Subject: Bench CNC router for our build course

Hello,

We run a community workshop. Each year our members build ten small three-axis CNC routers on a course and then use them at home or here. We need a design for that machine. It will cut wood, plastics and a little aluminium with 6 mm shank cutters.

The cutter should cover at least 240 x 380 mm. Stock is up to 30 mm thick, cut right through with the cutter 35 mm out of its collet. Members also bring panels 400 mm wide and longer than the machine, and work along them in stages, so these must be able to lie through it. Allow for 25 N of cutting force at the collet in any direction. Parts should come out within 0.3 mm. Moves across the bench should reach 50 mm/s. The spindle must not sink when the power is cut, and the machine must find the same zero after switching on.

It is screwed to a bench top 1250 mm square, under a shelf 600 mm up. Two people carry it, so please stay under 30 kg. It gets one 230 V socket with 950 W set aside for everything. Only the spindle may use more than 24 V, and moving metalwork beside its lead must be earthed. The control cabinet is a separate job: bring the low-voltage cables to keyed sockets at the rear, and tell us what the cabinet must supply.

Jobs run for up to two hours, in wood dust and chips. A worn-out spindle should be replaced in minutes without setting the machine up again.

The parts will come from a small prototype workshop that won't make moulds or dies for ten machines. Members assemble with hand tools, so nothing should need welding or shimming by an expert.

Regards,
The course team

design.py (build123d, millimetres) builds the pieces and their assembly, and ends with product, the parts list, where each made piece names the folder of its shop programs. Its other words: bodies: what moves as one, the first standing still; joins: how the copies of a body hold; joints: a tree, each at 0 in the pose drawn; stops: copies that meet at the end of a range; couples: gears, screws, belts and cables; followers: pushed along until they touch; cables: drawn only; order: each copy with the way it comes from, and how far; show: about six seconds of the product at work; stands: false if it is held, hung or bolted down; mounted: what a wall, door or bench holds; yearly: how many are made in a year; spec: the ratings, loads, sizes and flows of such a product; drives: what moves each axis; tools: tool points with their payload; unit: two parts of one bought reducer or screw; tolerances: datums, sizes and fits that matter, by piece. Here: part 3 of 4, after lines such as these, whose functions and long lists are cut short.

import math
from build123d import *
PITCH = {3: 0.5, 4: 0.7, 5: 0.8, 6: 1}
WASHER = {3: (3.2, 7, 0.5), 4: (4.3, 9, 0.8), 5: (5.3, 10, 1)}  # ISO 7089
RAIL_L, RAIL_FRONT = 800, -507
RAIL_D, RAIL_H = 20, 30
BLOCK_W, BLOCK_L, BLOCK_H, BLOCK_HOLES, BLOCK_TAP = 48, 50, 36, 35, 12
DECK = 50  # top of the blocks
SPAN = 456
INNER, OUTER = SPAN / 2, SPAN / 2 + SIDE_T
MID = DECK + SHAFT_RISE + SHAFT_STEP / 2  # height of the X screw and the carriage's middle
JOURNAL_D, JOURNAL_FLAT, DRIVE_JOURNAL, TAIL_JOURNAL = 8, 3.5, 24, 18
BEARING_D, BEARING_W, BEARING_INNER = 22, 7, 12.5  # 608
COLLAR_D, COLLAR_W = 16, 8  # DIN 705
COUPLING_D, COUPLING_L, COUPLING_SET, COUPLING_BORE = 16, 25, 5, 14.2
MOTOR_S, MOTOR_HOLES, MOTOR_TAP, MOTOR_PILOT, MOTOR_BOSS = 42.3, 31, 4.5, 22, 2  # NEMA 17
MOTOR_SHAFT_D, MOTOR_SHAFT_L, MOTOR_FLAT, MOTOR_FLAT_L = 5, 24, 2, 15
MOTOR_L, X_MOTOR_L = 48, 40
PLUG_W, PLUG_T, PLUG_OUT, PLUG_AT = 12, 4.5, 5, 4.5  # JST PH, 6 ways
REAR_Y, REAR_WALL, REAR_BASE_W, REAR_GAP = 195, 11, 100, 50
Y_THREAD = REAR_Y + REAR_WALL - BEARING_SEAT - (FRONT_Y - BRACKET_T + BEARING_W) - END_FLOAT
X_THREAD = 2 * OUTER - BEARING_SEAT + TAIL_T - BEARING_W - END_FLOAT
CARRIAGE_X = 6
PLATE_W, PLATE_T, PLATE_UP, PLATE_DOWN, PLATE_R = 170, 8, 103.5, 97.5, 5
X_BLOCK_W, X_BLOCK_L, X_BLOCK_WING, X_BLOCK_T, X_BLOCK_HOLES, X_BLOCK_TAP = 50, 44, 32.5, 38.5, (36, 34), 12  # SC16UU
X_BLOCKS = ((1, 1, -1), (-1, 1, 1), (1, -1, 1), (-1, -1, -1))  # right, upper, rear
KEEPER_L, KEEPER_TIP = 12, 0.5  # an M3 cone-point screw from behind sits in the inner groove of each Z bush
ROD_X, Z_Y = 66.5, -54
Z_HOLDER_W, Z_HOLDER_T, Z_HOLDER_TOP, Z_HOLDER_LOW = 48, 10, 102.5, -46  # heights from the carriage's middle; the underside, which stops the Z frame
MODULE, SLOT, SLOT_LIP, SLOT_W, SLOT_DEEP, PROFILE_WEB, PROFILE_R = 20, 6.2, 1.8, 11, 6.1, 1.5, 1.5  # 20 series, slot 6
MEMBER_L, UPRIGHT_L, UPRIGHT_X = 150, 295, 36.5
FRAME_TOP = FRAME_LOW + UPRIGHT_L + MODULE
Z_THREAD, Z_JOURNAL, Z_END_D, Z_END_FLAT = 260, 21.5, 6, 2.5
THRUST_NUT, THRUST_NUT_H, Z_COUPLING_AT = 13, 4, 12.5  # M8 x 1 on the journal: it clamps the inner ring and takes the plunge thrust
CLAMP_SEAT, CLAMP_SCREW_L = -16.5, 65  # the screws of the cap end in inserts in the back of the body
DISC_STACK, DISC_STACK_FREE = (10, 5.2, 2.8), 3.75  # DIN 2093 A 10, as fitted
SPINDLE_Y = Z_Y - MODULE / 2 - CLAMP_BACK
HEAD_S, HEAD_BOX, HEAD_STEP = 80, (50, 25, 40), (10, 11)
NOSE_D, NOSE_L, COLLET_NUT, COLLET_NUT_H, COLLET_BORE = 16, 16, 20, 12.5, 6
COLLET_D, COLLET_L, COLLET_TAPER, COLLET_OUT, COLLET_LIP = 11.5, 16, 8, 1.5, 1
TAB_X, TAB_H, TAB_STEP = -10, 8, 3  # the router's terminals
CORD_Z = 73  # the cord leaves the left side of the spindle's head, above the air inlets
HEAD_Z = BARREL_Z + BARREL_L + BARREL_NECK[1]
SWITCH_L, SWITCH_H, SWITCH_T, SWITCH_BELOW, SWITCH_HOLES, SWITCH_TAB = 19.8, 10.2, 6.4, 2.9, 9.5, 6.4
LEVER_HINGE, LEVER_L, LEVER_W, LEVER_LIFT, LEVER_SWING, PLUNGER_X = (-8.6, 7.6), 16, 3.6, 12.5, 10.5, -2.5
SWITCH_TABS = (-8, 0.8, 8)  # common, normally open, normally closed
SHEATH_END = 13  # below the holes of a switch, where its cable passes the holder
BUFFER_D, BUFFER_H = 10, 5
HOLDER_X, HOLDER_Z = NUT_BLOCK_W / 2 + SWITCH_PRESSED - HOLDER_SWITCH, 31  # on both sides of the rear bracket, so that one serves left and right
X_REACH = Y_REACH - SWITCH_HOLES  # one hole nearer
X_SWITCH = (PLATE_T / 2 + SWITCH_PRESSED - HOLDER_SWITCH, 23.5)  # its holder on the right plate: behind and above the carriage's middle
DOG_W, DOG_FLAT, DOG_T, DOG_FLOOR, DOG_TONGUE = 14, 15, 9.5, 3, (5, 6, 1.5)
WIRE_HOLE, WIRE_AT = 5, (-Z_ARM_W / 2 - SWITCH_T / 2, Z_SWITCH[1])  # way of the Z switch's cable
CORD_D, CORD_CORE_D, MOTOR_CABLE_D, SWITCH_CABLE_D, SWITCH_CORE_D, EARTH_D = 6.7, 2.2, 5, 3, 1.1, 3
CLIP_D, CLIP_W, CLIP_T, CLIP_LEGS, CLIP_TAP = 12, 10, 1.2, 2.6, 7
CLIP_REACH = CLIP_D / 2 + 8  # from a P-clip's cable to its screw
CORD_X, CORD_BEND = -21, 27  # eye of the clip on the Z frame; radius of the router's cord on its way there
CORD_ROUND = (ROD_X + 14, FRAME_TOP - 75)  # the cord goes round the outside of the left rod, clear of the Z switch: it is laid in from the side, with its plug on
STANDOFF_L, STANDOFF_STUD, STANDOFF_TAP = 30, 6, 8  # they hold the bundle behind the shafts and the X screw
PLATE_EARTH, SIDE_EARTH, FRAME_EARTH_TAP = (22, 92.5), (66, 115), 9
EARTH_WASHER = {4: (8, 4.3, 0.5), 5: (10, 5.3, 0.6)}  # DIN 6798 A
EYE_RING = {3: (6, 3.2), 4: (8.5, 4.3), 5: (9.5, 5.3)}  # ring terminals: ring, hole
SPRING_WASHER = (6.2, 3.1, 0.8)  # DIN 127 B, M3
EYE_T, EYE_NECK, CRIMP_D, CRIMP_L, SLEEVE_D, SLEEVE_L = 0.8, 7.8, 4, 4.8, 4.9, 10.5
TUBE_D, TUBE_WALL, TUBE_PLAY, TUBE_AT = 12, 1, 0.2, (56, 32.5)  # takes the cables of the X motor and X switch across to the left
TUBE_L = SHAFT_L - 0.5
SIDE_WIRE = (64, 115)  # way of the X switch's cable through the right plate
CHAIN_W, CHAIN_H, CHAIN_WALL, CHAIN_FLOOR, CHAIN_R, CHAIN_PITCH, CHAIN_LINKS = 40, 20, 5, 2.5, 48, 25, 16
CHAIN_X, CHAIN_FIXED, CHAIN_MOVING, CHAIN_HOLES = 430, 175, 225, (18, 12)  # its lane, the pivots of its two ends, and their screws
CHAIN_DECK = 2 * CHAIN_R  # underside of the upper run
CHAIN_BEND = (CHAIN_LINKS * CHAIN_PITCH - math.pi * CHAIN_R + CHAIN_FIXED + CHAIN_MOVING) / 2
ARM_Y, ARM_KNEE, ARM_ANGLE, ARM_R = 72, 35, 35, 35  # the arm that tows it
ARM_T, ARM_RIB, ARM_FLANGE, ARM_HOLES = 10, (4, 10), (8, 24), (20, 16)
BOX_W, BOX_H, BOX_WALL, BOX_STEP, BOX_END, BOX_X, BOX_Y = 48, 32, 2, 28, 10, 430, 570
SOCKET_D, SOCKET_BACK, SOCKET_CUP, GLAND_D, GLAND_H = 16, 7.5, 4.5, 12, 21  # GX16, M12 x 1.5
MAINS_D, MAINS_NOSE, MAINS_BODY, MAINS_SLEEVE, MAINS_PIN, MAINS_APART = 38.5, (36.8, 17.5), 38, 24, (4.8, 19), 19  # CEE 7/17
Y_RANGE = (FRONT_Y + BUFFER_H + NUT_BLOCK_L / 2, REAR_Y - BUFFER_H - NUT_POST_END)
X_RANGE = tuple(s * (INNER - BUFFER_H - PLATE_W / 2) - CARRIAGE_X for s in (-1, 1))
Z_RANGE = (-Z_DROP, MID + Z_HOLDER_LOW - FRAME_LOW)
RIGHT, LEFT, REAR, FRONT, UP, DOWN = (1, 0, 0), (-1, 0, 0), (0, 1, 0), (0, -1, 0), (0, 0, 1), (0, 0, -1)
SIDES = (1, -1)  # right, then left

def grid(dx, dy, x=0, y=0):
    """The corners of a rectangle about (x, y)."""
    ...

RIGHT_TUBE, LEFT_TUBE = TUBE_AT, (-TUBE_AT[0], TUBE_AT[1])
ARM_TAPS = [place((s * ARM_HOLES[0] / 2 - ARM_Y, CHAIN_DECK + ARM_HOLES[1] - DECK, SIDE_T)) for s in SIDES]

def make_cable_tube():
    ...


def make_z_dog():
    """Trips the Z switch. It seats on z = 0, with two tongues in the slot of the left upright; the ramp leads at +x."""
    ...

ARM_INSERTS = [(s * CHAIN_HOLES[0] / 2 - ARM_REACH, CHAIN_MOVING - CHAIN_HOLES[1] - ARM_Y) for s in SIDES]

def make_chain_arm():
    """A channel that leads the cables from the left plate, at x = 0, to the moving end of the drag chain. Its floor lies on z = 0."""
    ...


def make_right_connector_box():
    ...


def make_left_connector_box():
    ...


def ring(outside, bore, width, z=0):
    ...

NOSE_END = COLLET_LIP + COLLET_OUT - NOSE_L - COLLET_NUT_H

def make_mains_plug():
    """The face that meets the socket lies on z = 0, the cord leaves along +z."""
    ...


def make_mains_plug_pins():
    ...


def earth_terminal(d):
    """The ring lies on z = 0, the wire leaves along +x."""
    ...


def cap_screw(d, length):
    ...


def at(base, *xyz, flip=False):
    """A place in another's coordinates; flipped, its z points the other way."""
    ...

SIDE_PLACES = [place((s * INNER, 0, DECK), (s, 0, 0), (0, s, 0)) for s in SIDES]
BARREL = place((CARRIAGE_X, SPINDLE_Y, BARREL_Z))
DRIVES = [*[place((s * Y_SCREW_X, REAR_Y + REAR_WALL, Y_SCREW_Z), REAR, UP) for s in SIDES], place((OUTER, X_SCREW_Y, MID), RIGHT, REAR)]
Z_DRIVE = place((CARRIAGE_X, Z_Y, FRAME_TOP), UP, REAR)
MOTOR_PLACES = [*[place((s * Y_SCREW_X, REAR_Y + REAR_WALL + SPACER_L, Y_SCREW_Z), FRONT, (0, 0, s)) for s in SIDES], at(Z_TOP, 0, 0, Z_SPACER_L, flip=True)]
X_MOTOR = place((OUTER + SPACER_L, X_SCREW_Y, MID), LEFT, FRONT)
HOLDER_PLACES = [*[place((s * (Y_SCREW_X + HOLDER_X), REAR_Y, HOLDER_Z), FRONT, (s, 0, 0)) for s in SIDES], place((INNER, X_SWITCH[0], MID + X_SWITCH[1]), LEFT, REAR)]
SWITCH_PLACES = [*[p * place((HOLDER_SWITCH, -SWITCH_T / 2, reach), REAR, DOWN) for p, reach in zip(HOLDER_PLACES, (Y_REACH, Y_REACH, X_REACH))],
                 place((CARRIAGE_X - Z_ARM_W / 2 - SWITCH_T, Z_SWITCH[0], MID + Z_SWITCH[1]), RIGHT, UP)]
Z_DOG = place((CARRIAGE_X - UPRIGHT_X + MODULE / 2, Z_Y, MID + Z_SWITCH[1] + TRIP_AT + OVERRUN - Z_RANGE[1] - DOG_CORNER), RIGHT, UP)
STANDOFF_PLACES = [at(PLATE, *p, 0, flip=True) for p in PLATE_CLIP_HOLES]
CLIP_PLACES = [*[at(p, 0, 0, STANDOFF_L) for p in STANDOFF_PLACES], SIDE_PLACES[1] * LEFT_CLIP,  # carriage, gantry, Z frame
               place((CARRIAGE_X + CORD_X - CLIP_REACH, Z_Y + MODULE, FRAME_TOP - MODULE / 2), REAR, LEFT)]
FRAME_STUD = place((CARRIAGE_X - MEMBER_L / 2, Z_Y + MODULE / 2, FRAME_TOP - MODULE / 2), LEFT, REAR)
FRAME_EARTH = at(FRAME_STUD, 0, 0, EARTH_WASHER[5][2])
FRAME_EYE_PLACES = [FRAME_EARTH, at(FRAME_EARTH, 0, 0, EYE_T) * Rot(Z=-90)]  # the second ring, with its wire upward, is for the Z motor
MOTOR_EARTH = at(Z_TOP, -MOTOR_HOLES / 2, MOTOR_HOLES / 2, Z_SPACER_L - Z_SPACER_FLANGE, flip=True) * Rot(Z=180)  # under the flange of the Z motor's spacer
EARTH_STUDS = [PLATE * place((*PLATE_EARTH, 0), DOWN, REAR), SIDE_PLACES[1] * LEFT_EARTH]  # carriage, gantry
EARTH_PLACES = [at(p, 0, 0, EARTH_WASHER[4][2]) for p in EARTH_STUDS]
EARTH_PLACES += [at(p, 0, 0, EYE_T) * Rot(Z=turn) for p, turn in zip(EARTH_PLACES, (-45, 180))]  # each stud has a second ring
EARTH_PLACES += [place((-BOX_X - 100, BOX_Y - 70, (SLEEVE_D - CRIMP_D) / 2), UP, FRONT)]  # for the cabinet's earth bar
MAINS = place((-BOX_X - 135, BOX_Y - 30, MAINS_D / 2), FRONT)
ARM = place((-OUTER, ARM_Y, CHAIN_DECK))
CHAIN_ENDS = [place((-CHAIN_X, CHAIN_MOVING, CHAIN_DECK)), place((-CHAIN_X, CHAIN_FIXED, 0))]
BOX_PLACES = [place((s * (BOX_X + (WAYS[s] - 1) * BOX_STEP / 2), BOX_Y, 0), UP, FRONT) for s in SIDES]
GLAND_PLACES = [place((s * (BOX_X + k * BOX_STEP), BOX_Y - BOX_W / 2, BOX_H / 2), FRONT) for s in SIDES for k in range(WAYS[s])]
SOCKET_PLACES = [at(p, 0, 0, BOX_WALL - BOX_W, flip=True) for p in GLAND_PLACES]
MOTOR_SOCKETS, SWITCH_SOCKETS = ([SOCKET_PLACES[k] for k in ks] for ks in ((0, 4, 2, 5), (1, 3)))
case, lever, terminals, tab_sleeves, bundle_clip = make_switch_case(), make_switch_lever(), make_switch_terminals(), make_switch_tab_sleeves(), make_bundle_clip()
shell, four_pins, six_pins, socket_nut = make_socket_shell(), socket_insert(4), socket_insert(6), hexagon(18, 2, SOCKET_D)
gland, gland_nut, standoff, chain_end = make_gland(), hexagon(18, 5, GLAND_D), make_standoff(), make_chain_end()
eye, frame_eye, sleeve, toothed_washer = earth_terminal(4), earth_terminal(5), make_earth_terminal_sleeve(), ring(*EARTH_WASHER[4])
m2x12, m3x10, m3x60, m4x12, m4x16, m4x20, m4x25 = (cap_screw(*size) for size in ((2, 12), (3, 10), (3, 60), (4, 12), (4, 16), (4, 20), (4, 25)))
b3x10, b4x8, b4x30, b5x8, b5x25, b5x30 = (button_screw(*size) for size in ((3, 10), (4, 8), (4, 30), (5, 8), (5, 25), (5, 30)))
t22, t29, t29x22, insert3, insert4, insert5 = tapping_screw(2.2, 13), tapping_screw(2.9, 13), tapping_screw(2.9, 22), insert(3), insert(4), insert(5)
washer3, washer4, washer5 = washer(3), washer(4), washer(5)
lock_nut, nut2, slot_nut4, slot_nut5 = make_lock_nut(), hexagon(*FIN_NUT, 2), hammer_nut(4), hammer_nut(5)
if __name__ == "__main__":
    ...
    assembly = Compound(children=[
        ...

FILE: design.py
        Z_DOG * make_z_dog(),  # Z dog-1
        at(Z_DOG, 0, 0, DOG_FLOOR) * washer4,  # Z dog washer-1
        at(Z_DOG, 0, 0, DOG_FLOOR + WASHER[4][2]) * b4x8,  # Z dog screw-1
        at(Z_DOG, 0, 0, -SLOT_LIP) * slot_nut4,  # Z dog slot nut-1
        # wiring
        *[p * standoff for p in STANDOFF_PLACES],  # Clip standoff
        *[p * bundle_clip for p in CLIP_PLACES],  # Bundle clip
        *[at(p, 0, 0, CLIP_LEGS) * b4x8 for p in CLIP_PLACES],  # Clip screw
        at(CLIP_PLACES[3], 0, 0, -SLOT_LIP) * slot_nut4,  # Clip slot nut-1
        at(SIDE_PLACES[0], *RIGHT_TUBE, (TUBE_L - SPAN) / 2, flip=True) * make_cable_tube(),  # Cable tube-1
        ARM * make_chain_arm(),  # Chain arm-1
        *[at(SIDE_PLACES[1] * p, 0, 0, ARM_FLANGE[0]) * washer4 for p in ARM_TAPS],  # Chain arm washer
        *[at(SIDE_PLACES[1] * p, 0, 0, ARM_FLANGE[0] + WASHER[4][2]) * m4x16 for p in ARM_TAPS],  # Chain arm screw
        *[at(ARM, *q, 0) * insert4 for q in ARM_INSERTS],  # Chain arm insert
        *[p * chain_end for p in CHAIN_ENDS],  # Drag chain end
        *[at(ARM, *q, CHAIN_FLOOR) * b4x8 for q in ARM_INSERTS],  # Chain end screw
        FRAME_STUD * ring(*EARTH_WASHER[5]),  # Frame earth washer-1
        *[p * frame_eye for p in FRAME_EYE_PLACES],  # Frame earth terminal
        *[p * sleeve for p in FRAME_EYE_PLACES],  # Frame earth terminal sleeve
        at(FRAME_EARTH, 0, 0, 2 * EYE_T) * b5x8,  # Frame earth screw-1
        MOTOR_EARTH * earth_terminal(3),  # Z motor earth terminal-1
        MOTOR_EARTH * sleeve,  # Z motor earth terminal sleeve-1
        at(MOTOR_EARTH, 0, 0, EYE_T) * ring(*SPRING_WASHER),  # Z motor earth washer-1
        at(MOTOR_EARTH, 0, 0, EYE_T + SPRING_WASHER[2]) * cap_screw(3, 12),  # Z motor earth screw-1
        *[p * toothed_washer for p in EARTH_STUDS],  # Earth washer
        *[p * eye for p in EARTH_PLACES],  # Earth terminal
        *[p * sleeve for p in EARTH_PLACES],  # Earth terminal sleeve
        *[at(p, 0, 0, EYE_T) * b4x8 for p in EARTH_PLACES[2:4]],  # Earth screw
        MAINS * make_mains_plug(),  # Mains plug-1
        MAINS * make_mains_plug_pins(),  # Mains plug pins-1
        BOX_PLACES[0] * make_right_connector_box(),  # Right connector box-1
        BOX_PLACES[1] * make_left_connector_box(),  # Left connector box-1
        *[p * gland for p in GLAND_PLACES],  # Cable gland
        *[at(p, 0, 0, -BOX_WALL, flip=True) * gland_nut for p in GLAND_PLACES],  # Gland nut
        *[p * shell for p in MOTOR_SOCKETS],  # Motor socket
        *[p * four_pins for p in MOTOR_SOCKETS],  # Motor socket pins
        *[p * shell for p in SWITCH_SOCKETS],  # Switch socket
        *[p * six_pins for p in SWITCH_SOCKETS],  # Switch socket pins
        *[at(p, 0, 0, BOX_WALL) * socket_nut for p in SOCKET_PLACES],  # Socket nut
    ])


# ================================================================ the product
def n(name, first=1, last=None):
    """The copies of a piece, from one number to another."""
    return [f"{name}-{k}" for k in range(first, (last or first) + 1)]


def ns(names, first=1, last=None):
    return [copy for name in names for copy in n(name, first, last)]


def made(folder, material, finish, **more):
    return {"folder": folder, "material": material, "finish": finish, **more}


def bought(name, finish, material, grams, **more):
    return {"bought": name, "finish": finish, "material": material, "grams": grams, **more}


def black(size):
    return {"bought": size, "finish": "blackened steel"}


def bright(size):
    return {"bought": size, "finish": "zinc steel"}


def thread(d, start, end, male=False, pitch=None):
    return {"male": male, "d": d, "pitch": pitch or PITCH[d], "from": list(start), "to": list(end)}


def stepper(name, size, grams):
    holes = [thread(3, (*p, 0), (*p, -MOTOR_TAP)) for p in grid(MOTOR_HOLES, MOTOR_HOLES)]
    return {f"{name} caps": bought(size, "aluminium", "aluminium", 55, threads=holes),
            f"{name} stator": bought(size, "black paint", "steel", grams[0]),
            f"{name} plug": bought(size, "white plastic", "PA6", 1),
            f"{name} rotor": bought(size, "steel", "steel", grams[1])}


def screw_set(axis, size, finish, grams, **more):
    return {f"{axis} lead screw": bought(size, finish, "steel", grams, **more),
            f"{axis} lead nut": bought(size, "brass", "brass", 24),
            f"{axis} nut spring": bought(size, "steel", "steel", 3)}


def coupling_of(bore, grams):
    holes = [thread(4, (COUPLING_D / 2, 0, z), (d / 2, 0, z)) for z, d in ((COUPLING_SET, bore), (COUPLING_L - COUPLING_SET, MOTOR_SHAFT_D))]
    return bought(f"rigid shaft coupling {MOTOR_SHAFT_D} to {bore}, {COUPLING_D} x {COUPLING_L}, aluminium", "aluminium", "aluminium", grams, threads=holes)


def socket(name, size):
    return {f"{name} socket": bought(size, "chrome", "zinc", 8, threads=[thread(SOCKET_D, (0, 0, 0), (0, 0, 11.5), True, 1)]),
            f"{name} socket pins": bought(size, "black plastic", "PBT", 3)}


PLATE_STOCK, PROFILE_STOCK, SHAFT_STOCK = "aluminium 6061-T6", "aluminium 6063-T6", "hardened shaft steel"
RED, GREY = "#b5372e plastic", "#77777a plastic"
RAIL_UNIT = f"supported round rail SBR20, {RAIL_L} long"
RAIL_BLOCK_UNIT = "open linear ball bush block SBR20UU, 48 x 50, 860 N"
X_BLOCK_UNIT = "linear ball bearing block SC16UU, 16 mm, 774 N"
Z_BUSH_UNIT = "linear ball bearing LM16UU, 16 x 28 x 37, 774 N"
SPINDLE_UNIT = "trim router 65 mm, universal motor 230 V 710 W, 10000 to 30000 rpm, double insulated, with switch, speed dial and its own 6 mm collet"
SWITCH_UNIT = "subminiature microswitch with lever, roller, 20 x 10, 5 A, solder"
GLAND_UNIT = "nylon cable gland M12 x 1.5, for 3 to 7 mm"
MAINS_UNIT = "moulded mains plug CEE 7/17, 10 A, on the router's 3 m cord 2 x 1 mm2"
CHAIN_UNIT = f"end link of a drag chain 15 x 30, R{CHAIN_R}, that opens, with {CHAIN_LINKS} links of {CHAIN_PITCH} between its two ends"
EYE_UNIT = {d: f"crimp ring terminal M{d}, blue, 1.5-2.5 mm2" for d in EYE_RING}

PIECES = {
    "Right side plate": made("right_side_plate", PLATE_STOCK, "aluminium"),
    "Left side plate": made("left_side_plate", PLATE_STOCK, "aluminium"),
    "Foot": made("foot", PLATE_STOCK, "aluminium"),
    "Gusset": made("gusset", PLATE_STOCK, "aluminium"),
    "Carriage plate": made("carriage_plate", PLATE_STOCK, "aluminium"),
    "Housing spacer": made("housing_spacer", PLATE_STOCK, "aluminium"),
    "X shaft": made("x_shaft", SHAFT_STOCK, "steel"),
    "Z rod": made("z_rod", SHAFT_STOCK, "steel"),
    "Top member": made("top_member", PROFILE_STOCK, "black anodised"),
    "Lower member": made("lower_member", PROFILE_STOCK, "black anodised"),
    "Z upright": made("z_upright", PROFILE_STOCK, "black anodised"),
    "Z stop": made("z_stop", PLATE_STOCK, "aluminium"),
    "Cable tube": made("cable_tube", PROFILE_STOCK, "aluminium"),
    "Z housing": made("z_housing", "PETG", "black plastic"),
    "Clamp body": made("clamp_body", "ASA", RED),
    "Clamp cap": made("clamp_cap", "ASA", RED),
    "Motor spacer": made("motor_spacer", "ASA", RED),
    "Z motor spacer": made("z_motor_spacer", "ASA", RED),
    "Y nut block": made("y_nut_block", "PETG", RED),
    "Y nut cap": made("y_nut_cap", "PETG", RED),
    "X nut holder": made("x_nut_holder", "PETG", RED),
    "Z nut holder": made("z_nut_holder", "PETG", RED),
    "X bearing holder": made("x_bearing_holder", "PETG", RED),
    "Front bracket": made("front_bracket", "PETG", GREY),
    "Rear bracket": made("rear_bracket", "PETG", GREY),
    "Switch holder": made("switch_holder", "PETG", GREY),
    "Z dog": made("z_dog", "PETG", "black plastic"),
    "Chain arm": made("chain_arm", "PETG", GREY),
    "Right connector box": made("right_connector_box", "PETG", "black plastic"),
    "Left connector box": made("left_connector_box", "PETG", "black plastic"),

    "Rail support": bought(RAIL_UNIT, "aluminium", "aluminium", 1150),
    "Rail shaft": bought(RAIL_UNIT, "steel", "steel", 1970),
    "Rail block": bought(RAIL_BLOCK_UNIT, "aluminium", "aluminium", 125,
                         threads=[thread(6, (*p, DECK - RAIL_H), (*p, DECK - RAIL_H - BLOCK_TAP)) for p in grid(BLOCK_HOLES, BLOCK_HOLES)]),
    "Rail block bush": bought(RAIL_BLOCK_UNIT, "steel", "steel", 75),
    "X block": bought(X_BLOCK_UNIT, "grey anodised", "aluminium", 128, threads=[thread(5, (*p, 0), (*p, X_BLOCK_TAP)) for p in grid(*X_BLOCK_HOLES)]),
    "X block bush": bought(X_BLOCK_UNIT, "steel", "steel", 71),
    "X block seals": bought(X_BLOCK_UNIT, "black rubber", "rubber NBR", 1),
    "Z bush": bought(Z_BUSH_UNIT, "steel", "steel", 68),
    "Z bush seals": bought(Z_BUSH_UNIT, "black rubber", "rubber NBR", 1),
    **screw_set("Y", f"lead screw Tr10 x 8 (P2), {Y_THREAD + DRIVE_JOURNAL + TAIL_JOURNAL:g} long, ends turned to 8, with anti-backlash nut", "blackened steel", 275),
    **screw_set("X", f"lead screw Tr10 x 8 (P2), {X_THREAD + DRIVE_JOURNAL + TAIL_JOURNAL:g} long, ends turned to 8, with anti-backlash nut", "blackened steel", 260),
    **screw_set("Z", f"lead screw Tr10 x 2, {Z_THREAD + Z_JOURNAL:g} long, end turned to 8, M8 x 1 and 6, with anti-backlash nut", "steel", 138,
                threads=[thread(JOURNAL_D, (0, 0, BEARING_W - 1), (0, 0, Z_COUPLING_AT), True, 1)]),
    "Bearing outer ring": {"bought": "BEARING 608"},
    "Bearing inner ring": {"bought": "BEARING 608"},
    "Shim": bought("shim ring 8 x 14 x 0.5, steel, DIN 988", "steel", "steel", 0.4),
    "Z thrust nut": bright("ISO4035 M8x1"),

    "Collar": bought("shaft collar 8 x 16 x 8, steel, DIN 705", "blackened steel", "steel", 9,
                     threads=[thread(4, (COLLAR_D / 2, 0, COLLAR_W / 2), (JOURNAL_D / 2, 0, COLLAR_W / 2))]),
    "Coupling": coupling_of(JOURNAL_D, 10),
    "Z coupling": coupling_of(Z_END_D, 11),
    **stepper("Motor", "stepper motor NEMA 17, 48 long, 1.8 deg, 2 A, 0.55 N m, with plug", (225, 89)),
    **stepper("X motor", "stepper motor NEMA 17, 40 long, 1.8 deg, 1.7 A, 0.42 N m, with plug", (160, 64)),
    "Spindle barrel": bought(SPINDLE_UNIT, "aluminium", "steel", 1090),
    "Spindle head": bought(SPINDLE_UNIT, "#4576ad plastic", "PA6-GF30", 190),
    "Spindle terminals": bought(SPINDLE_UNIT, "brass", "brass", 0.5),
    "Spindle rotor": bought(SPINDLE_UNIT, "steel", "steel", 500, threads=[thread(NOSE_D, (0, 0, NOSE_END), (0, 0, 3 - NOSE_L), True, 1)]),
    "Collet": bought(SPINDLE_UNIT, "steel", "spring steel", 5),
    "Collet nut": bought(SPINDLE_UNIT, "steel", "steel", 15, threads=[thread(NOSE_D, (0, 0, COLLET_NUT_H), (0, 0, COLLET_LIP), pitch=1)]),
    "Home switch": bought(SWITCH_UNIT, "black plastic", "PBT", 1.3),
    "Home switch lever": bought(SWITCH_UNIT, "steel", "stainless steel", 0.25),
    "Home switch terminals": bought(SWITCH_UNIT, "brass", "brass", 0.28),
    "Tab sleeves": bought("heat-shrink sleeving 3.2 mm, three short lengths", "black plastic", "PVC", 0.1),
    **{f"{axis} buffer": {"bought": f"FOOT {BUFFER_D}x{BUFFER_H}"} for axis in "XYZ"},
    "Bundle clip": bought(f"nylon P-clip {CLIP_D} mm, 10 wide, M4, black", "black plastic", "PA6", 1, flexible=True),
    "Drag chain end": bought(CHAIN_UNIT, "black plastic", "PA6", 9),
    "Mains plug": bought(MAINS_UNIT, "black plastic", "PVC", 40),
    "Mains plug pins": bought(MAINS_UNIT, "nickel", "brass", 5.8),
    "Cable gland": bought(GLAND_UNIT, "black plastic", "PA6", 3, threads=[thread(GLAND_D, (0, 0, 0), (0, 0, -7), True, 1.5)]),
    "Gland nut": bought("lock nut M12 x 1.5 for cable gland, nylon", "black plastic", "PA6", 1, threads=[thread(GLAND_D, (0, 0, 0), (0, 0, 5), pitch=1.5)]),
    **socket("Motor", "keyed panel socket GX16, 4 pins, 125 V 5 A"),
    **socket("Switch", "keyed panel socket GX16, 6 pins, 125 V 5 A"),
    "Socket nut": bought("panel nut M16 x 1", "chrome", "zinc", 1.5, threads=[thread(SOCKET_D, (0, 0, 0), (0, 0, 2), pitch=1)]),
    "Earth terminal": bought(EYE_UNIT[4], "tin", "copper", 0.74),
    "Earth terminal sleeve": bought(EYE_UNIT[4], "blue plastic", "PVC", 0.09),
    "Frame earth terminal": bought(EYE_UNIT[5], "tin", "copper", 0.76),
    "Frame earth terminal sleeve": bought(EYE_UNIT[5], "blue plastic", "PVC", 0.09),
    "Z motor earth terminal": bought(EYE_UNIT[3], "tin", "copper", 0.6),
    "Z motor earth terminal sleeve": bought(EYE_UNIT[3], "blue plastic", "PVC", 0.09),
    "Clip standoff": bought(f"hexagon standoff M4 x {STANDOFF_L} + {STANDOFF_STUD}, male and female, steel", "zinc steel", "steel", 10,
                            threads=[thread(4, (0, 0, 0), (0, 0, -STANDOFF_STUD), True), thread(4, (0, 0, STANDOFF_L), (0, 0, STANDOFF_L - STANDOFF_TAP))]),

    **{name: bought(f"hammer nut for profile 20, slot 6, M{d}, steel", "zinc steel", "steel", 1, threads=[thread(d, (0, 0, 1.3), (0, 0, -3.1))])
       for name, d in (("Z stop slot nut", 5), ("Z dog slot nut", 4), ("Clip slot nut", 4))},
    # The Z thrust nut, and machine screws and set screws without a lock washer or lock nut, have a dry locking patch (DIN 267-28): liquid thread lock would craze the ASA.
    "Side screw": bright("ISO4762 M4x20"),
    "Gusset screw": bright("ISO4762 M4x16"),
    "Rail block screw": black("ISO4762 M6x20"),
    "Nut block insert": {"bought": "INSERT M4x8"},
    "Nut block screw": bright("ISO4762 M4x12"),
    "Nut cap screw": bright("TAPPING 2.9x22"),
    "Shaft screw": black("ISO4762 M6x20"),
    "Bearing holder screw": black("ISO4762 M4x25"),
    "Bearing holder nut": bright("ISO10511 M4"),
    "X block screw": black("ISO4762 M5x16"),
    "Housing insert": {"bought": "INSERT M5x10"},
    "Housing screw": black("ISO4762 M5x40"),
    "Keeper insert": {"bought": "INSERT M3x6"},
    "Bush keeper screw": bought(f"set screw M3 x {KEEPER_L} with cone point, DIN 914", "blackened steel", "steel", 0.5, threads=[thread(3, (0, 0, 0), (0, 0, 1.5 - KEEPER_L), True)]),
    "X holder washer": bright("ISO7089 M4"),
    "X holder screw": black("ISO4762 M4x16"),
    "Z holder insert": {"bought": "INSERT M4x8"},
    "Z holder screw": black("ISO4762 M4x16"),
    "Nut insert": {"bought": "INSERT M3x6"},
    "Nut screw": black("ISO4762 M3x10"),
    "Top frame screw": bright("ISO7380 M5x30"),  # 2 N m at most: the heads bear over the webs of the hollow profile
    "Lower frame screw": bright("ISO7380 M5x25"),
    "Z spacer insert": {"bought": "INSERT M4x8"},
    "Z spacer screw": bright("ISO7380 M4x30"),
    "Clamp insert": {"bought": "INSERT M5x10"},
    "Clamp body screw": bright("ISO7380 M5x25"),  # 1 N m at most
    "Clamp screw": black(f"ISO4762 M5x{CLAMP_SCREW_L}"),
    "Clamp washer": bright("ISO7089 M5"),
    "Clamp disc springs": bought(f"five disc springs DIN 2093 A, 10 x 5.2 x 0.5, in series: {DISC_STACK_FREE} free, 325 N at {DISC_STACK[2]}", "blackened steel", "spring steel", 1.1),
    "Collar set screw": black("ISO4026 M4x4"),
    "Journal set screw": black("ISO4026 M4x4"),
    "Motor set screw": black("ISO4026 M4x4"),
    "Y motor washer": bright("ISO7089 M3"),
    "Y motor screw": black("ISO4762 M3x60"),
    "X motor screw": black("ISO4762 M3x60"),
    "Z motor screw": black("ISO4762 M3x10"),
    "Z stop screw": black("ISO4762 M5x25"),
    "Switch holder washer": bright("ISO7089 M3"),
    "Switch holder screw": bright("TAPPING 2.9x13"),
    "X switch holder screw": bright("ISO7380 M3x10"),
    "Switch screw": bright("TAPPING 2.2x13"),
    "Z switch screw": black("ISO4762 M2x12"),
    "Z switch nut": bright("ISO4032 M2"),
    "Z dog washer": bright("ISO7089 M4"),
    "Z dog screw": bright("ISO7380 M4x8"),
    "Chain arm washer": bright("ISO7089 M4"),
    "Chain arm screw": black("ISO4762 M4x16"),
    "Chain arm insert": {"bought": "INSERT M4x8"},
    "Chain end screw": bright("ISO7380 M4x8"),
    "Clip screw": bright("ISO7380 M4x8"),
    "Frame earth screw": bright("ISO7380 M5x8"),
    "Earth screw": bright("ISO7380 M4x8"),
    "Earth washer": bought("serrated lock washer M4, DIN 6798 A", "zinc steel", "spring steel", 0.1),
    "Frame earth washer": bought("serrated lock washer M5, DIN 6798 A", "zinc steel", "spring steel", 0.2),
    "Z motor earth washer": bought("spring lock washer M3, DIN 127 B", "zinc steel", "spring steel", 0.1),
    "Z motor earth screw": bright("ISO4762 M3x12"),
}

MOTOR = ("Motor caps", "Motor stator", "Motor plug")
X_MOTOR_CASE = ("X motor caps", "X motor stator", "X motor plug")
SWITCH = ("Home switch", "Home switch terminals")
BEARING = ("Bearing outer ring", "Bearing inner ring")
EYE = ("Earth terminal", "Earth terminal sleeve")
FRAME_EYE = ("Frame earth terminal", "Frame earth terminal sleeve")
MOTOR_EYE = ("Z motor earth terminal", "Z motor earth terminal sleeve")
ROUTER = ("Spindle barrel", "Spindle head", "Spindle terminals")
ROUTER_SHAFT = ("Spindle rotor", "Collet", "Collet nut")


def turning(screw, rotor, drive):
    """What turns with a lead screw; drive numbers its thrust bearing."""
    copies = [screw, rotor, *ns(("Bearing inner ring", "Shim", "Journal set screw", "Motor set screw"), drive)]
    if drive == 4:
        return copies + ns(("Z thrust nut", "Z coupling"))
    return copies + n("Coupling", drive) + n("Bearing inner ring", drive + 4) + [c for k in (drive, drive + 3) for c in ns(("Collar", "Collar set screw"), k)]


BODIES = {
    "base": ns(("Rail support", "Rail shaft"), 1, 2),
    "gantry": [*ns(("Right side plate", "Left side plate", "X bearing holder", "X buffer", "Cable tube", "Chain arm", "Drag chain end", *X_MOTOR_CASE)),
               *ns(("Foot", "Y nut block", "Y nut cap", "Y lead nut", "Y nut spring", "Bearing holder screw", "Bearing holder nut", "X switch holder screw",
                    "Chain arm washer", "Chain arm screw", "Chain arm insert", "Chain end screw"), 1, 2),
               *ns(("Rail block", "Rail block bush", "Gusset", "X shaft", "X motor screw", "Nut cap screw"), 1, 4), *ns(("Nut insert", "Nut screw"), 5, 8),
               *ns(("Gusset screw", "Nut block screw", "Nut block insert", "Shaft screw"), 1, 8), *n("Side screw", 1, 22), *n("Rail block screw", 1, 16),
               *ns(("Motor spacer", "Bearing outer ring", "Bundle clip", "Clip screw", "Switch holder", *SWITCH, "Tab sleeves"), 3), "Bearing outer ring-7",
               *ns(("Switch holder washer", "Switch screw"), 5, 6), *ns(("Earth washer", *EYE, "Earth screw"), 2), *ns(EYE, 4)],
    "carriage": [*ns(("Carriage plate", "X nut holder", "Z nut holder", "X lead nut", "X nut spring", "Z lead nut", "Z nut spring")), "X buffer-2",
                 *ns(("Housing spacer", "Z housing", "Z switch screw", "Z switch nut", "Clip standoff", "Bundle clip", "Clip screw"), 1, 2), *ns(("Z holder insert", "Z holder screw"), 1, 3),
                 *ns(("X block", "X block bush", "X block seals", "Z bush", "Z bush seals", "Keeper insert", "Bush keeper screw", "X holder washer", "X holder screw", "Nut insert", "Nut screw"), 1, 4),
                 *ns(("Housing insert", "Housing screw"), 1, 8), *n("X block screw", 1, 16), *ns((*SWITCH, "Tab sleeves"), 4),
                 *ns(("Earth washer", *EYE, "Earth screw")), *ns(EYE, 3)],
    "slide": [*ns(("Top member", "Lower member", "Z motor spacer", "Clamp body", "Clamp cap", *ROUTER, "Clip slot nut", "Frame earth washer", *FRAME_EYE, "Frame earth screw")),
              *ns((*MOTOR_EYE, "Z motor earth washer", "Z motor earth screw")), *ns(FRAME_EYE, 2), *n("Z motor screw", 1, 3),
              *ns(("Z stop", "Z buffer", "Z stop screw", "Z stop slot nut", "Z dog", "Z dog washer", "Z dog screw", "Z dog slot nut")),
              *ns(("Z upright", "Z rod", "Z spacer insert", "Z spacer screw"), 1, 2), *ns(("Top frame screw", "Lower frame screw", "Clamp body screw"), 1, 4),
              *ns(("Clamp screw", "Clamp disc springs", "Clamp washer"), 1, 6), *n("Clamp insert", 1, 10), *ns(MOTOR, 3), *ns(("Bearing outer ring", "Bundle clip", "Clip screw"), 4)],
    "spindle": ns(ROUTER_SHAFT),
    "right y screw": turning("Y lead screw-1", "Motor rotor-1", 1),
    "left y screw": turning("Y lead screw-2", "Motor rotor-2", 2),
    "x screw": turning("X lead screw-1", "X motor rotor-1", 3),
    "z screw": turning("Z lead screw-1", "Motor rotor-3", 4),
    **{f"{name} switch lever": n("Home switch lever", k + 1) for k, name in enumerate(("right y", "left y", "x", "z"))},
}

JOINS = [
    # No press fit in plastic holds alone: each bearing and bush is also kept by a spacer, a collar or a screw in its groove.
    # The X and Z bearings slip into their seats and are nipped by their spacers; the clamp's six screws grip the router across the gap of the cap.
    *[[f"Bearing outer ring-{k}", seat_of, "press"] for k, seat_of in
      ((1, "Rear bracket-1"), (2, "Rear bracket-2"), (5, "Front bracket-1"), (6, "Front bracket-2"), (7, "X bearing holder-1"))],
    *[[bush, f"Z housing-{k // 2 + 1}", "press"] for k, bush in enumerate(n("Z bush", 1, 4))],
    # The knurled inserts are melted in, not pressed cold
    *[[copy, f"Z housing-{k // 4 + 1}", "press"] for k, copy in enumerate(n("Housing insert", 1, 8))],
    *[[copy, f"Z housing-{k // 2 + 1}", "press"] for k, copy in enumerate(n("Keeper insert", 1, 4))],
    *[[copy, "X nut holder-1", "press"] for copy in n("Nut insert", 1, 2)],
    *[[copy, "Z nut holder-1", "press"] for copy in n("Nut insert", 3, 4) + n("Z holder insert", 1, 3)],
    *[[copy, f"Y nut block-{k}", "press"] for k in (1, 2) for copy in n("Nut insert", 2 * k + 3, 2 * k + 4) + n("Nut block insert", 4 * k - 3, 4 * k)],
    *[[copy, "Z motor spacer-1", "press"] for copy in n("Z spacer insert", 1, 2)],
    *[[copy, "Clamp body-1", "press"] for copy in n("Clamp insert", 1, 10)],
    *[[copy, "Chain arm-1", "press"] for copy in n("Chain arm insert", 1, 2)],
    # These come assembled, with the bush between circlips and the pins' carrier staked in its shell
    *[[f"X block bush-{k}", f"X block-{k}", "press"] for k in range(1, 5)],
    *[[shell.replace("-", " pins-"), shell, "press"] for shell in n("Motor socket", 1, 4) + n("Switch socket", 1, 2)],
    *[[f"Tab sleeves-{k}", f"Home switch terminals-{k}", "crimp"] for k in range(1, 5)],  # shrunk on with hot air
    *[[buffer, seat_of, "glue"] for buffer, seat_of in  # self-adhesive
      zip([*n("Y buffer", 1, 4), *n("X buffer", 1, 2), "Z buffer-1"], [*ns(("Front bracket", "Rear bracket"), 1, 2), "Right side plate-1", "Housing spacer-2", "Z stop-1"])],
]


def point(base, *xyz):
    return [round(v, 2) for v in (base * Location(xyz)).position]


def way(base, *xyz):
    return [round(v, 4) for v in (base * Location(xyz)).position - base.position]


def hinge(name, on, base, **more):
    return {"name": name, "type": "hinge", "on": on, "moves": name, "at": point(base, 0, 0, 0), "axis": way(base, 0, 0, 1), **more}


SWITCH_ON = ("base", "base", "gantry", "carriage")
JOINTS = [
    {"name": "y", "type": "slide", "on": "base", "moves": "gantry", "at": [0, 0, RAIL_H], "axis": REAR, "range": Y_RANGE},
    {"name": "x", "type": "slide", "on": "gantry", "moves": "carriage", "at": [CARRIAGE_X, 0, MID], "axis": RIGHT, "range": X_RANGE},
    {"name": "z", "type": "slide", "on": "carriage", "moves": "slide", "at": [CARRIAGE_X, Z_Y, MID], "axis": UP, "range": Z_RANGE},
    hinge("spindle", "slide", BARREL),
    hinge("right y screw", "base", DRIVES[0]), hinge("left y screw", "base", DRIVES[1]), hinge("x screw", "gantry", DRIVES[2]), hinge("z screw", "slide", Z_DRIVE),
    *[hinge(f"{name} switch lever", on, at(p, *LEVER_HINGE, SWITCH_T / 2, flip=True), range=[0, LEVER_SWING])
      for name, on, p in zip(("right y", "left y", "x", "z"), SWITCH_ON, SWITCH_PLACES)],
]

# ---------------------------------------------------------------- electrics
# The controller has a cabinet of its own, which is left out: the cables end at the GX16 sockets of the two connector boxes, at a mains plug and at an earth ring.
# The sockets have the pins, so the cabinet's live leads end in shrouded contacts. Nothing in the boxes is above 24 V.
# Supply rails, all behind the cabinet's fused 230 V inlet and its 30 mA residual current breaker:
#   24 V DC, 6.5 A switching supply: four chopper drivers (4 A each), through the contactor. The motors take about 96 W together.
#   230 V outlet for the router, through the contactor, a relay of the G-code board and a thermal overload relay set to its 3.2 A.
#   5 V DC, 1 A from the G-code board: the switch inputs. It stays on when the contactor drops.
# Right Y motor: driver 1, 2 A, Motor socket-1.     X motor: driver 2, 1.7 A, Motor socket-2.
# Left Y motor: driver 3, 2 A, Motor socket-3.      Z motor: driver 4, 2 A, Motor socket-4.
# Each has a screened cable 4 x 0.22 mm2 (AWG 24), which the JST PH contacts take: 2 A is a phase's peak, 1.4 A lasting.
# Router, with its own switch, speed dial and fan: its double insulated cord 2 x 1 mm2 runs unbroken to its plug.
#   A stalled router draws over 12 A: the overload relay trips in seconds and drops the contactor, so that the axes stop too.
# Earth: printed pieces and ball bushes break the path, so a 1.5 mm2 wire runs from the cabinet's earth bar to a stud each on gantry, carriage and Z frame.
#   It bends only between clips or in the chain, with the other cables; no ring terminal takes a pull.
#   The Z motor, on its printed spacer, has a wire of its own to the stud on the Z frame. The frame's members are bared of anodising under the heads of their screws.
# Home switches, normally closed, cable 2 x 0.14 mm2 each: right Y to input 1 by Switch socket-1; left Y, X and Z to inputs 2 to 4 by Switch socket-2.
#   Each Y motor homes on its own switch and backs off by its own distance, which squares the gantry.
# Stop button, latching, on the cabinet: it drops the contactor, which cuts the drivers and the router, and signals input 5.
# There are no brakes and no encoders: the steppers run open loop, and the Z screw locks itself.
def via(body, xyz, direction):
    return [body, [round(v, 2) for v in xyz], [round(v, 4) for v in Vector(direction).normalized()]]


def local(body, base, xyz, direction):
    """A point of a cable in the coordinates of a place."""
    return via(body, point(base, *xyz), way(base, *direction))


def cable(d, *points, finish="black rubber"):
    return {"d": d, "finish": finish, "through": list(points)}


def plug_of(body, motor, length):
    return local(body, motor, (0, -MOTOR_S / 2 - PLUG_OUT, PLUG_AT - length), FRONT)


def sheath_end(k, x=0):
    """Where the cable of switch k begins: in the hole of its holder's shelf, or for Z in that of the nut holder."""
    if k < 3:
        return local(SWITCH_ON[k], SWITCH_PLACES[k], (x, -SHEATH_END, 0), DOWN)
    return via("carriage", (WIRE_X, -PLATE_T / 2 - Z_HOLDER_T / 2, WIRE_Z + x), REAR)


def switch_core(k, tab):
    """From the common or the normally closed tab of switch k into its cable."""
    s, switch, body = math.copysign(1, tab), SWITCH_PLACES[k], SWITCH_ON[k]
    bend = [local(body, switch, (tab / 2 + s * 0.2, -SHEATH_END, 3.6), (-s, 0, 0))] if k < 3 else []
    return cable(SWITCH_CORE_D, local(body, switch, (tab, -SWITCH_BELOW - SWITCH_TAB, SWITCH_T / 2), FRONT), *bend, sheath_end(k, s * SWITCH_CORE_D / 2))


def eye_of(body, terminal, into=False):
    """Where a wire leaves an earth terminal, or enters it."""
    ends = [local(body, terminal, (x, 0, CRIMP_D / 2), LEFT if into else RIGHT) for x in (EYE_NECK + CRIMP_L - 0.8, EYE_NECK + SLEEVE_L + 1)]
    return ends[::-1] if into else ends


def through_clip(body, k, direction, along, out):
    """Into bundle clip k and out of it, so far from the middle of its eye."""
    middle = Vector(point(CLIP_PLACES[k], along - CLIP_REACH, 0, CLIP_D / 2 + CLIP_T + out))
    return [via(body, middle + Vector(direction) * s * CLIP_W / 2, direction) for s in (-1, 1)]


def z_loop(along, out):
    """Up through the clip on the Z frame, over a free arch and down through the carriage's upper clip."""
    r = (BUNDLE_Y - FRAME_CLIP_Y) / 2
    return [*through_clip("slide", 3, UP, -along, -out), via("slide", ((CORD_WAY + BUNDLE_X) / 2 + along, FRAME_CLIP_Y + r, FRAME_TOP + r + out), REAR),
            via("slide", (BUNDLE_X + along, BUNDLE_Y + out, FRAME_TOP - 5), DOWN), *through_clip("carriage", 0, DOWN, along, out)]


def x_loop(along, out):
    """Down through the carriage's lower clip, round a hanging loop of 400 and out through the clip on the left plate."""
    return [*through_clip("carriage", 1, DOWN, along, out), via("carriage", (BUNDLE_X - 18 + along, 75 + out, MID - 40 - along), (-0.6, 0.4, -0.7)),
            via("gantry", (50 - INNER - along, 105 + out, MID - 35 - along), (-0.45, -0.1, 0.9)), *through_clip("gantry", 2, LEFT, along, out)]


def on_arm(run, across, height, rise=0):
    """A point of the chain arm's slanting part: so far from its knee, outboard of its middle and above its floor."""
    knee = at(ARM, -ARM_KNEE, 0, 0) * Rot(Z=180 - ARM_ANGLE)
    return local("gantry", knee, (run, across, height), (1, 0, rise))


def down_the_plate(along, out, across):
    """From the clip on the left plate down to the chain arm."""
    return [via("gantry", (along - OUTER - 35, ARM_Y + 12 + out, MID + 10), (-0.1, 0, -1)), on_arm(50, across, 16, -0.5)]


def chain_links(across):
    """The middle line of the drag chain from pivot to pivot, so far outboard of its own."""
    x, low = -CHAIN_X - across, CHAIN_H / 2
    return [*[via("gantry", (x, y, CHAIN_DECK + low), REAR) for y in (CHAIN_MOVING, CHAIN_BEND + CHAIN_R / 2)],
            *[via("base", (x, y, low), FRONT) for y in (CHAIN_BEND + CHAIN_R / 2, CHAIN_FIXED)]]


def y_chain(d, across):
    """Along the arm, through the drag chain, round a half turn on the bench and back beside the chain."""
    x, r, y = -CHAIN_X - across, BENCH_TURN - across, CHAIN_FIXED - CHAIN_PITCH - 3
    return [on_arm(150, across, d / 2), via("gantry", (x, CHAIN_MOVING - CHAIN_PITCH, CHAIN_DECK + CHAIN_FLOOR + d / 2), REAR), *chain_links(across),
            via("base", (x, y, CHAIN_FLOOR + d / 2), FRONT), via("base", (x - r, y - r, d / 2), LEFT), *[via("base", (x - 2 * r, end, d / 2), REAR) for end in (y, CHAIN_BEND + 60)]]


def into_box(side, k, dx=0, dz=0):
    """Through gland k of a box to the solder cups of the socket opposite."""
    ends = (-BOX_W / 2 - GLAND_H - 4, BOX_W / 2 - BOX_WALL - SOCKET_BACK - SOCKET_CUP)
    return [via("base", (side * (BOX_X + k * BOX_STEP + dx), BOX_Y + y, BOX_H / 2 + dz), REAR) for y in ends]


def through_tube(dy, d, across):
    """Across the gantry in the cable tube, and up into the chain arm."""
    y, z = TUBE_AT[0] + dy, DECK + TUBE_AT[1]
    return [*[via("gantry", (x, y, z), LEFT) for x in (OUTER, -OUTER, -OUTER - 45)],
            on_arm(60 - dy, CHAIN_W / 2 + 9, 0, 1.1), on_arm(100 - dy, across + 3, ARM_RIB[1] + d + 4), *y_chain(d, across)]


def y_motor_cable(side, motor):
    start = plug_of("base", motor, MOTOR_L)
    x, y, z = start[1]
    lane = x + side * 4 * MOTOR_CABLE_D
    return cable(MOTOR_CABLE_D, start, via("base", (lane, y + 25, z - 5), (0, 1, -0.3)), via("base", (lane, BOX_Y - 120, MOTOR_CABLE_D / 2), REAR), *into_box(side, 0))


def y_switch_cable(side, k):
    start = sheath_end(k)
    x, y, _ = start[1]
    z, lane = HOLDER_Z - side * 24, x + side * 9
    return cable(SWITCH_CABLE_D, start, via("base", (x + side * 6, y + 16, z), (side * 0.3, 1, 0)),
                 *[via("base", (lane, end, SWITCH_CABLE_D / 2), REAR) for end in (REAR_Y + 110, BOX_Y - 115)], *into_box(side, 1, -1.8))


CORD_WAY, FRAME_CLIP_Y = CARRIAGE_X + CORD_X, Z_Y + MODULE + CLIP_D / 2 + CLIP_T
BUNDLE_X, BUNDLE_Y = CARRIAGE_X - CLIP_REACH, PLATE_T / 2 + STANDOFF_L + CLIP_D / 2 + CLIP_T
WIRE_X, WIRE_Z, EARTH_X = CARRIAGE_X + WIRE_AT[0], MID + WIRE_AT[1], CARRIAGE_X + PLATE_EARTH[0]
CORD_END = Vector(CARRIAGE_X + TAB_X, SPINDLE_Y, HEAD_Z + CORD_Z - CORD_BEND)
CORD_AT, MOTOR_AT, SWITCH_AT, EARTH_AT = (2.6, 0), (-3.4, 0), (-1.1, -4.3), (-1.1, 4.3)  # in the eye of a clip
CORD_LANE, EARTH_LANE, Z_MOTOR_LANE, X_MOTOR_LANE, Z_SWITCH_LANE, X_SWITCH_LANE = -11, -5.5, -1, 4.5, 9, 12.5  # side by side in the chain
BENCH_TURN = 24
BROWN, BLUE, GREEN = "brown plastic", "blue plastic", "green plastic"
CABLES = [
    *[cable(CHAIN_H, *chain_links(s * (CHAIN_W - CHAIN_H) / 2), finish="black plastic") for s in SIDES],
    cable(CORD_D, via("slide", CORD_END, UP),  # router
          *[via("slide", (CARRIAGE_X - HEAD_S / 2 - 3 * s, SPINDLE_Y, HEAD_Z + CORD_Z), LEFT) for s in (-1, 1)],
          via("slide", (CARRIAGE_X - HEAD_S / 2 - 5 - CORD_BEND, SPINDLE_Y + 12, HEAD_Z + CORD_Z + CORD_BEND), (-0.25, 0.6, 1)),
          via("slide", (CARRIAGE_X - CORD_ROUND[0], Z_Y, CORD_ROUND[1]), (0.1, 1, 0.6)),
          via("slide", (CORD_WAY - 20, FRAME_CLIP_Y - 3, CORD_ROUND[1] + 20), (1, 0.1, 0.3)), *z_loop(*CORD_AT), *x_loop(*CORD_AT), *down_the_plate(*CORD_AT, CORD_LANE), *y_chain(CORD_D, CORD_LANE),
          *[local("base", MAINS, (0, 0, MAINS_BODY + MAINS_SLEEVE + z), DOWN) for z in (0, -12)]),
    *[cable(CORD_CORE_D, via("slide", (CORD_END.X, CORD_END.Y + k * TAB_STEP / 2, HEAD_Z + TAB_H / 2), UP), via("slide", CORD_END + (0, k * CORD_CORE_D / 2, 0), UP), finish=colour)
      for k, colour in ((-1, BROWN), (1, BLUE))],
    cable(MOTOR_CABLE_D, plug_of("slide", MOTOR_PLACES[2], MOTOR_L), via("slide", (CORD_WAY - 15, Z_Y + 50, FRAME_TOP + 75), (-0.7, 0, -0.7)),  # Z motor
          via("slide", (CORD_WAY - 42, FRAME_CLIP_Y + 6, FRAME_TOP - 20), DOWN), via("slide", (CORD_WAY - 23, FRAME_CLIP_Y + 3, FRAME_TOP - 42), RIGHT),
          *z_loop(*MOTOR_AT), *x_loop(*MOTOR_AT), *down_the_plate(*MOTOR_AT, Z_MOTOR_LANE), *y_chain(MOTOR_CABLE_D, Z_MOTOR_LANE), *into_box(-1, 3)),
    cable(SWITCH_CABLE_D, sheath_end(3), via("carriage", (WIRE_X, PLATE_T / 2 + 3, WIRE_Z), REAR), via("carriage", (WIRE_X + 2, BUNDLE_Y - 15, WIRE_Z + 5), (0.2, 1, 0)),  # Z switch
          *x_loop(*SWITCH_AT), *down_the_plate(*SWITCH_AT, Z_SWITCH_LANE), *y_chain(SWITCH_CABLE_D, Z_SWITCH_LANE), *into_box(-1, 1, 0.9, -1.6)),
    cable(MOTOR_CABLE_D, plug_of("gantry", X_MOTOR, X_MOTOR_L), via("gantry", (OUTER + 52, TUBE_AT[0] - 2, MID - 70), (-1, 0.15, -0.3)),  # X motor
          *through_tube(-1.8, MOTOR_CABLE_D, X_MOTOR_LANE), *into_box(-1, 2)),
    cable(SWITCH_CABLE_D, sheath_end(2), via("gantry", (INNER - X_REACH, SIDE_WIRE[0] - 17, MID + X_SWITCH[1] + 24), REAR),  # X switch
          via("gantry", (INNER - X_REACH, SIDE_WIRE[0], MID + X_SWITCH[1]), DOWN), *[via("gantry", (x, SIDE_WIRE[0], DECK + SIDE_WIRE[1]), RIGHT) for x in (INNER, OUTER)],
          via("gantry", (OUTER + 20, SIDE_WIRE[0], MID - 35), DOWN), *through_tube(2.8, SWITCH_CABLE_D, X_SWITCH_LANE), *into_box(-1, 1, 0.9, 1.6)),
    *[y_motor_cable(s, motor) for s, motor in zip(SIDES, MOTOR_PLACES)],
    *[y_switch_cable(s, k) for k, s in enumerate(SIDES)],
    *[switch_core(k, tab) for k in range(4) for tab in SWITCH_TABS[::2]],
    cable(EARTH_D, *eye_of("slide", MOTOR_EARTH), via("slide", (CARRIAGE_X - MEMBER_L / 2 + 5, Z_Y + 11, FRAME_TOP + 29), (-1, 0, -1)),  # earth, Z motor to Z frame
          *eye_of("slide", FRAME_EYE_PLACES[1], True), finish=GREEN),
    cable(EARTH_D, *eye_of("slide", FRAME_EARTH), via("slide", (CORD_WAY - 35, FRAME_CLIP_Y + 20, FRAME_TOP - 30), (0.7, -0.3, -0.7)),  # earth, Z frame to carriage
          via("slide", (CORD_WAY - 14, FRAME_CLIP_Y - 3, FRAME_TOP - 33), (1, -0.3, 0.2)), *z_loop(*EARTH_AT),
          via("carriage", (BUNDLE_X + 16, BUNDLE_Y + 7, MID + PLATE_EARTH[1] - 22), RIGHT), via("carriage", (EARTH_X, BUNDLE_Y, MID + PLATE_EARTH[1] + 10), (0, -0.2, 1)),
          via("carriage", (EARTH_X, BUNDLE_Y / 2, MID + PLATE_EARTH[1] + 36), FRONT), *eye_of("carriage", EARTH_PLACES[0], True), finish=GREEN),
    cable(EARTH_D, *eye_of("carriage", EARTH_PLACES[2]), via("carriage", (EARTH_X - 22, 25, MID + PLATE_UP + 15), (0.1, 1, -0.1)),  # earth, carriage to gantry
          via("carriage", (BUNDLE_X + 8, BUNDLE_Y + 18, MID + PLATE_EARTH[1] - 5), DOWN), *x_loop(*EARTH_AT),
          via("gantry", (-OUTER - 12, ARM_Y + 3, MID + 41), (0.1, -0.5, -0.85)), *eye_of("gantry", EARTH_PLACES[1], True), finish=GREEN),
    cable(EARTH_D, *eye_of("gantry", EARTH_PLACES[3]), via("gantry", (-OUTER - 22, ARM_Y - 3, CHAIN_DECK + 23), (-1, 0.2, -0.5)),  # earth, gantry to cabinet
          on_arm(50, EARTH_LANE, 5), *y_chain(EARTH_D, EARTH_LANE), *eye_of("base", EARTH_PLACES[4], True), finish=GREEN),
]


# ---------------------------------------------------------------- order of assembly
def put(copies, way, travel):
    return {"put": [copies] if isinstance(copies, str) else copies, "from": list(way), "travel": travel}


def group(name, first, *steps):
    return {"group": name, "steps": [{"put": [first] if isinstance(first, str) else first}, *steps]}


def nut_block_group(k):
    """A Y screw with its nut, block and cap; k is 1 on the right and 2 on the left."""
    return group(f"nut block {k}", f"Y nut block-{k}", put(n("Nut block insert", 4 * k - 3, 4 * k), UP, 15), put(n("Nut insert", 2 * k + 3, 2 * k + 4), REAR, 30),
                 put(ns(("Y lead screw", "Y lead nut", "Y nut spring"), k), DOWN, 30), put(n("Nut screw", 2 * k + 3, 2 * k + 4), REAR, 30),
                 put(f"Y nut cap-{k}", DOWN, 30), put(n("Nut cap screw", 2 * k - 1, 2 * k), DOWN, 30))


def side_group(k, plate):
    """A side of the gantry with its blocks, gussets and Y screw."""
    inward, first = (LEFT, RIGHT)[k - 1], 11 * k - 10
    return group(f"side {k}", f"Foot-{k}", put(n("Gusset", 2 * k - 1, 2 * k), UP, 20), put(n("Gusset screw", 4 * k - 3, 4 * k), DOWN, 30),
                 *[put(ns(("Rail block", "Rail block bush"), block), DOWN, 20) for block in (2 * k - 1, 2 * k)], put(n("Rail block screw", 8 * k - 7, 8 * k), UP, 30),
                 put(plate, inward, 30), put(n("Side screw", first, first + 10), inward, 40),
                 put(f"@nut block {k}", DOWN, 20), put(n("Nut block screw", 4 * k - 3, 4 * k), UP, 30))


def housing_group(k):
    return group(f"housing {k}", f"Z housing-{k}", put(n("Housing insert", 4 * k - 3, 4 * k), REAR, 20), put(n("Keeper insert", 2 * k - 1, 2 * k), REAR, 20),
                 put(ns(("Z bush", "Z bush seals"), 2 * k - 1), UP, 50), put(ns(("Z bush", "Z bush seals"), 2 * k), DOWN, 50),
                 put(n("Bush keeper screw", 2 * k - 1, 2 * k), REAR, 25))


def switch_steps(k, screws, side):
    return [put(ns((*SWITCH, "Home switch lever"), k), side, 25), put(screws, side, 25), put(f"Tab sleeves-{k}", way(SWITCH_PLACES[k - 1], *FRONT), 8)]


def holder_steps(k, screws):
    """A switch on its holder, and that on its seat."""
    out = way(HOLDER_PLACES[k - 1], *UP)
    return [group(f"switch {k}", f"Switch holder-{k}", *switch_steps(k, n("Switch screw", 2 * k - 1, 2 * k), way(SWITCH_PLACES[k - 1], *UP))),
            put(f"@switch {k}", out, 30), put(n("Switch holder washer", 2 * k - 1, 2 * k), out, 45), put(screws, out, 55)]


def x_block_steps(*blocks):
    return [put(ns(("X block", "X block bush", "X block seals"), k), LEFT, 340) for k in blocks]


def collar_steps(k, end, side):
    return [put(f"Collar-{k}", end, 80), put(f"Collar set screw-{k}", side, 15)]


def tail_steps(k, end, side):
    return [put(ns(BEARING, k + 4), end, 80), *collar_steps(k + 3, end, side)]


def drive_steps(k, motor, end, side):
    return [put(ns(BEARING, k), end, 80), put(f"Shim-{k}", end, 80), *collar_steps(k, end, side),
            put(f"Coupling-{k}", end, 60), put(f"Journal set screw-{k}", side, 15), put(f"Motor spacer-{k}", end, 70), put(motor, end, 40)]


def stack_steps(base, *layers):
    """Pieces that go on one after the other, down the z axis of a place."""
    return [put(copies, way(base, *UP), 15) for copies in layers]


def from_below(copies, dy):
    """Up into a box, then along y into its wall."""
    return {"put": copies, "path": [[0, dy, 0], [0, 0, -40]]}


def box_steps(k, box, sockets, first):
    last = first + len(sockets) - 1
    return [group(f"box {k}", box, from_below([c for s in sockets for c in (s, s.replace("-", " pins-"))], -14), put(n("Socket nut", first, last), REAR, 20),
                  from_below(n("Gland nut", first, last), 2), put(n("Cable gland", first, last), FRONT, 20)), put(f"@box {k}", UP, 50)]


ORDER = [
    {"put": ns(("Rail support", "Rail shaft"), 1)}, put(ns(("Rail support", "Rail shaft"), 2), UP, 50),
    nut_block_group(1), nut_block_group(2), side_group(1, "Right side plate-1"), side_group(2, "Left side plate-1"),
    housing_group(1), housing_group(2),
    group("x nut holder", "X nut holder-1", put(n("Nut insert", 1, 2), RIGHT, 15)),
    group("z nut holder", "Z nut holder-1", put(n("Nut insert", 3, 4), UP, 15), put(n("Z holder insert", 1, 3), REAR, 15),
          put(n("Z switch nut", 1, 2), RIGHT, 10), *switch_steps(4, n("Z switch screw", 1, 2), LEFT)),
    group("clamp body", "Clamp body-1", put(n("Clamp insert", 1, 10), REAR, 15)),
    group("right upright", "Z upright-1", put("Z stop slot nut-1", UP, 70), put("Z stop-1", REAR, 20), put("Z stop screw-1", REAR, 35), put("Z buffer-1", DOWN, 10)),
    group("left upright", "Z upright-2", put("Z dog slot nut-1", UP, 210), *stack_steps(Z_DOG, "Z dog-1", "Z dog washer-1", "Z dog screw-1")),
    group("lower frame", "Lower member-1", put("@right upright", UP, 20), put("@left upright", UP, 20), put(n("Z rod", 1, 2), UP, 20), put(n("Lower frame screw", 1, 4), DOWN, 40),
          put("@clamp body", FRONT, 30), put(n("Clamp body screw", 1, 4), REAR, 35), put("@housing 1", UP, 300), put("@housing 2", UP, 300)),
    group("z spacer", "Z motor spacer-1", put(n("Z spacer insert", 1, 2), DOWN, 15)),
    group("z drive", ns((*MOTOR, "Motor rotor"), 3), put("@z spacer", DOWN, 60), put(n("Z motor screw", 1, 3), DOWN, 50),
          *[put(copies, DOWN, 50) for copies in (ns(MOTOR_EYE), "Z motor earth washer-1", "Z motor earth screw-1")]),
    group("carriage", "Carriage plate-1", put("@z nut holder", FRONT, 30), put(n("Z holder screw", 1, 3), REAR, 30),
          put("@x nut holder", REAR, 20), put(n("X holder washer", 1, 4), REAR, 25), put(n("X holder screw", 1, 4), REAR, 30),
          put(ns(("X lead screw", "X lead nut", "X nut spring")), RIGHT, 380), put(n("Nut screw", 1, 2), RIGHT, 30),
          put(ns(("Z lead screw", "Z lead nut", "Z nut spring")), UP, 120), put(n("Nut screw", 3, 4), UP, 30)),
    group("gantry", "@side 1", put(n("X shaft", 1, 4), LEFT, 30), put(n("Shaft screw", 1, 4), RIGHT, 30), put("X buffer-1", LEFT, 10),
          *x_block_steps(1, 3), put("@carriage", LEFT, 620), *x_block_steps(2, 4), put("Cable tube-1", LEFT, 30), put("@side 2", LEFT, 80), put(n("Shaft screw", 5, 8), LEFT, 30),
          # The X blocks are screwed tight on their shafts, which line them up, before the Z frame covers their screws.
          *[put(n("X block screw", 4 * k - 3, 4 * k), (0, -side, 0), 30) for k, (_, _, side) in enumerate(X_BLOCKS, 1)],
          put(n("Housing spacer", 1, 2), FRONT, 30), put("X buffer-2", LEFT, 10), put("@lower frame", FRONT, 60), put("Top member-1", UP, 60), put(n("Top frame screw", 1, 4), UP, 40),
          # The housings are screwed tight on their rods, from behind, with the rods set square to the lower X shaft.
          put(n("Housing screw", 1, 8), REAR, 50),
          put(ns(BEARING, 4), UP, 30), put("Shim-4", UP, 30), put("Z thrust nut-1", UP, 30), put("Z coupling-1", UP, 30), put("Journal set screw-4", REAR, 15),
          put("@z drive", UP, 50), put(n("Z spacer screw", 1, 2), DOWN, 40), put("Motor set screw-4", REAR, 25)),
    put("@gantry", FRONT, 760),

    put("X bearing holder-1", LEFT, 40), put(n("Bearing holder nut", 1, 2), LEFT, 15), *[put(screw, RIGHT, 70) for screw in n("Bearing holder screw", 1, 2)],
    *drive_steps(3, ns((*X_MOTOR_CASE, "X motor rotor")), RIGHT, REAR), put(n("X motor screw", 1, 4), LEFT, 70), put("Motor set screw-3", REAR, 25),
    *tail_steps(3, LEFT, REAR), *holder_steps(3, n("X switch holder screw", 1, 2)),
    *[step for k in (1, 2) for step in (
        put(f"Rear bracket-{k}", REAR, 50), *drive_steps(k, ns((*MOTOR, "Motor rotor"), k), REAR, UP),
        put(n("Y motor washer", 4 * k - 3, 4 * k), FRONT, 10), put(n("Y motor screw", 4 * k - 3, 4 * k), FRONT, 70), put(f"Motor set screw-{k}", UP, 25),
        put(f"Front bracket-{k}", FRONT, 40), *tail_steps(k, FRONT, UP), put(f"Y buffer-{k}", REAR, 10), put(f"Y buffer-{k + 2}", FRONT, 10),
        *holder_steps(k, n("Switch holder screw", 2 * k - 1, 2 * k)))],

    put(ns((*ROUTER, *ROUTER_SHAFT)), FRONT, 60),
    put("Clamp cap-1", FRONT, 60), put(n("Clamp washer", 1, 6), FRONT, 40), put(n("Clamp disc springs", 1, 6), FRONT, 40), put(n("Clamp screw", 1, 6), FRONT, 110),

    put(n("Clip standoff", 1, 2), REAR, 45), put("Clip slot nut-1", LEFT, 60),
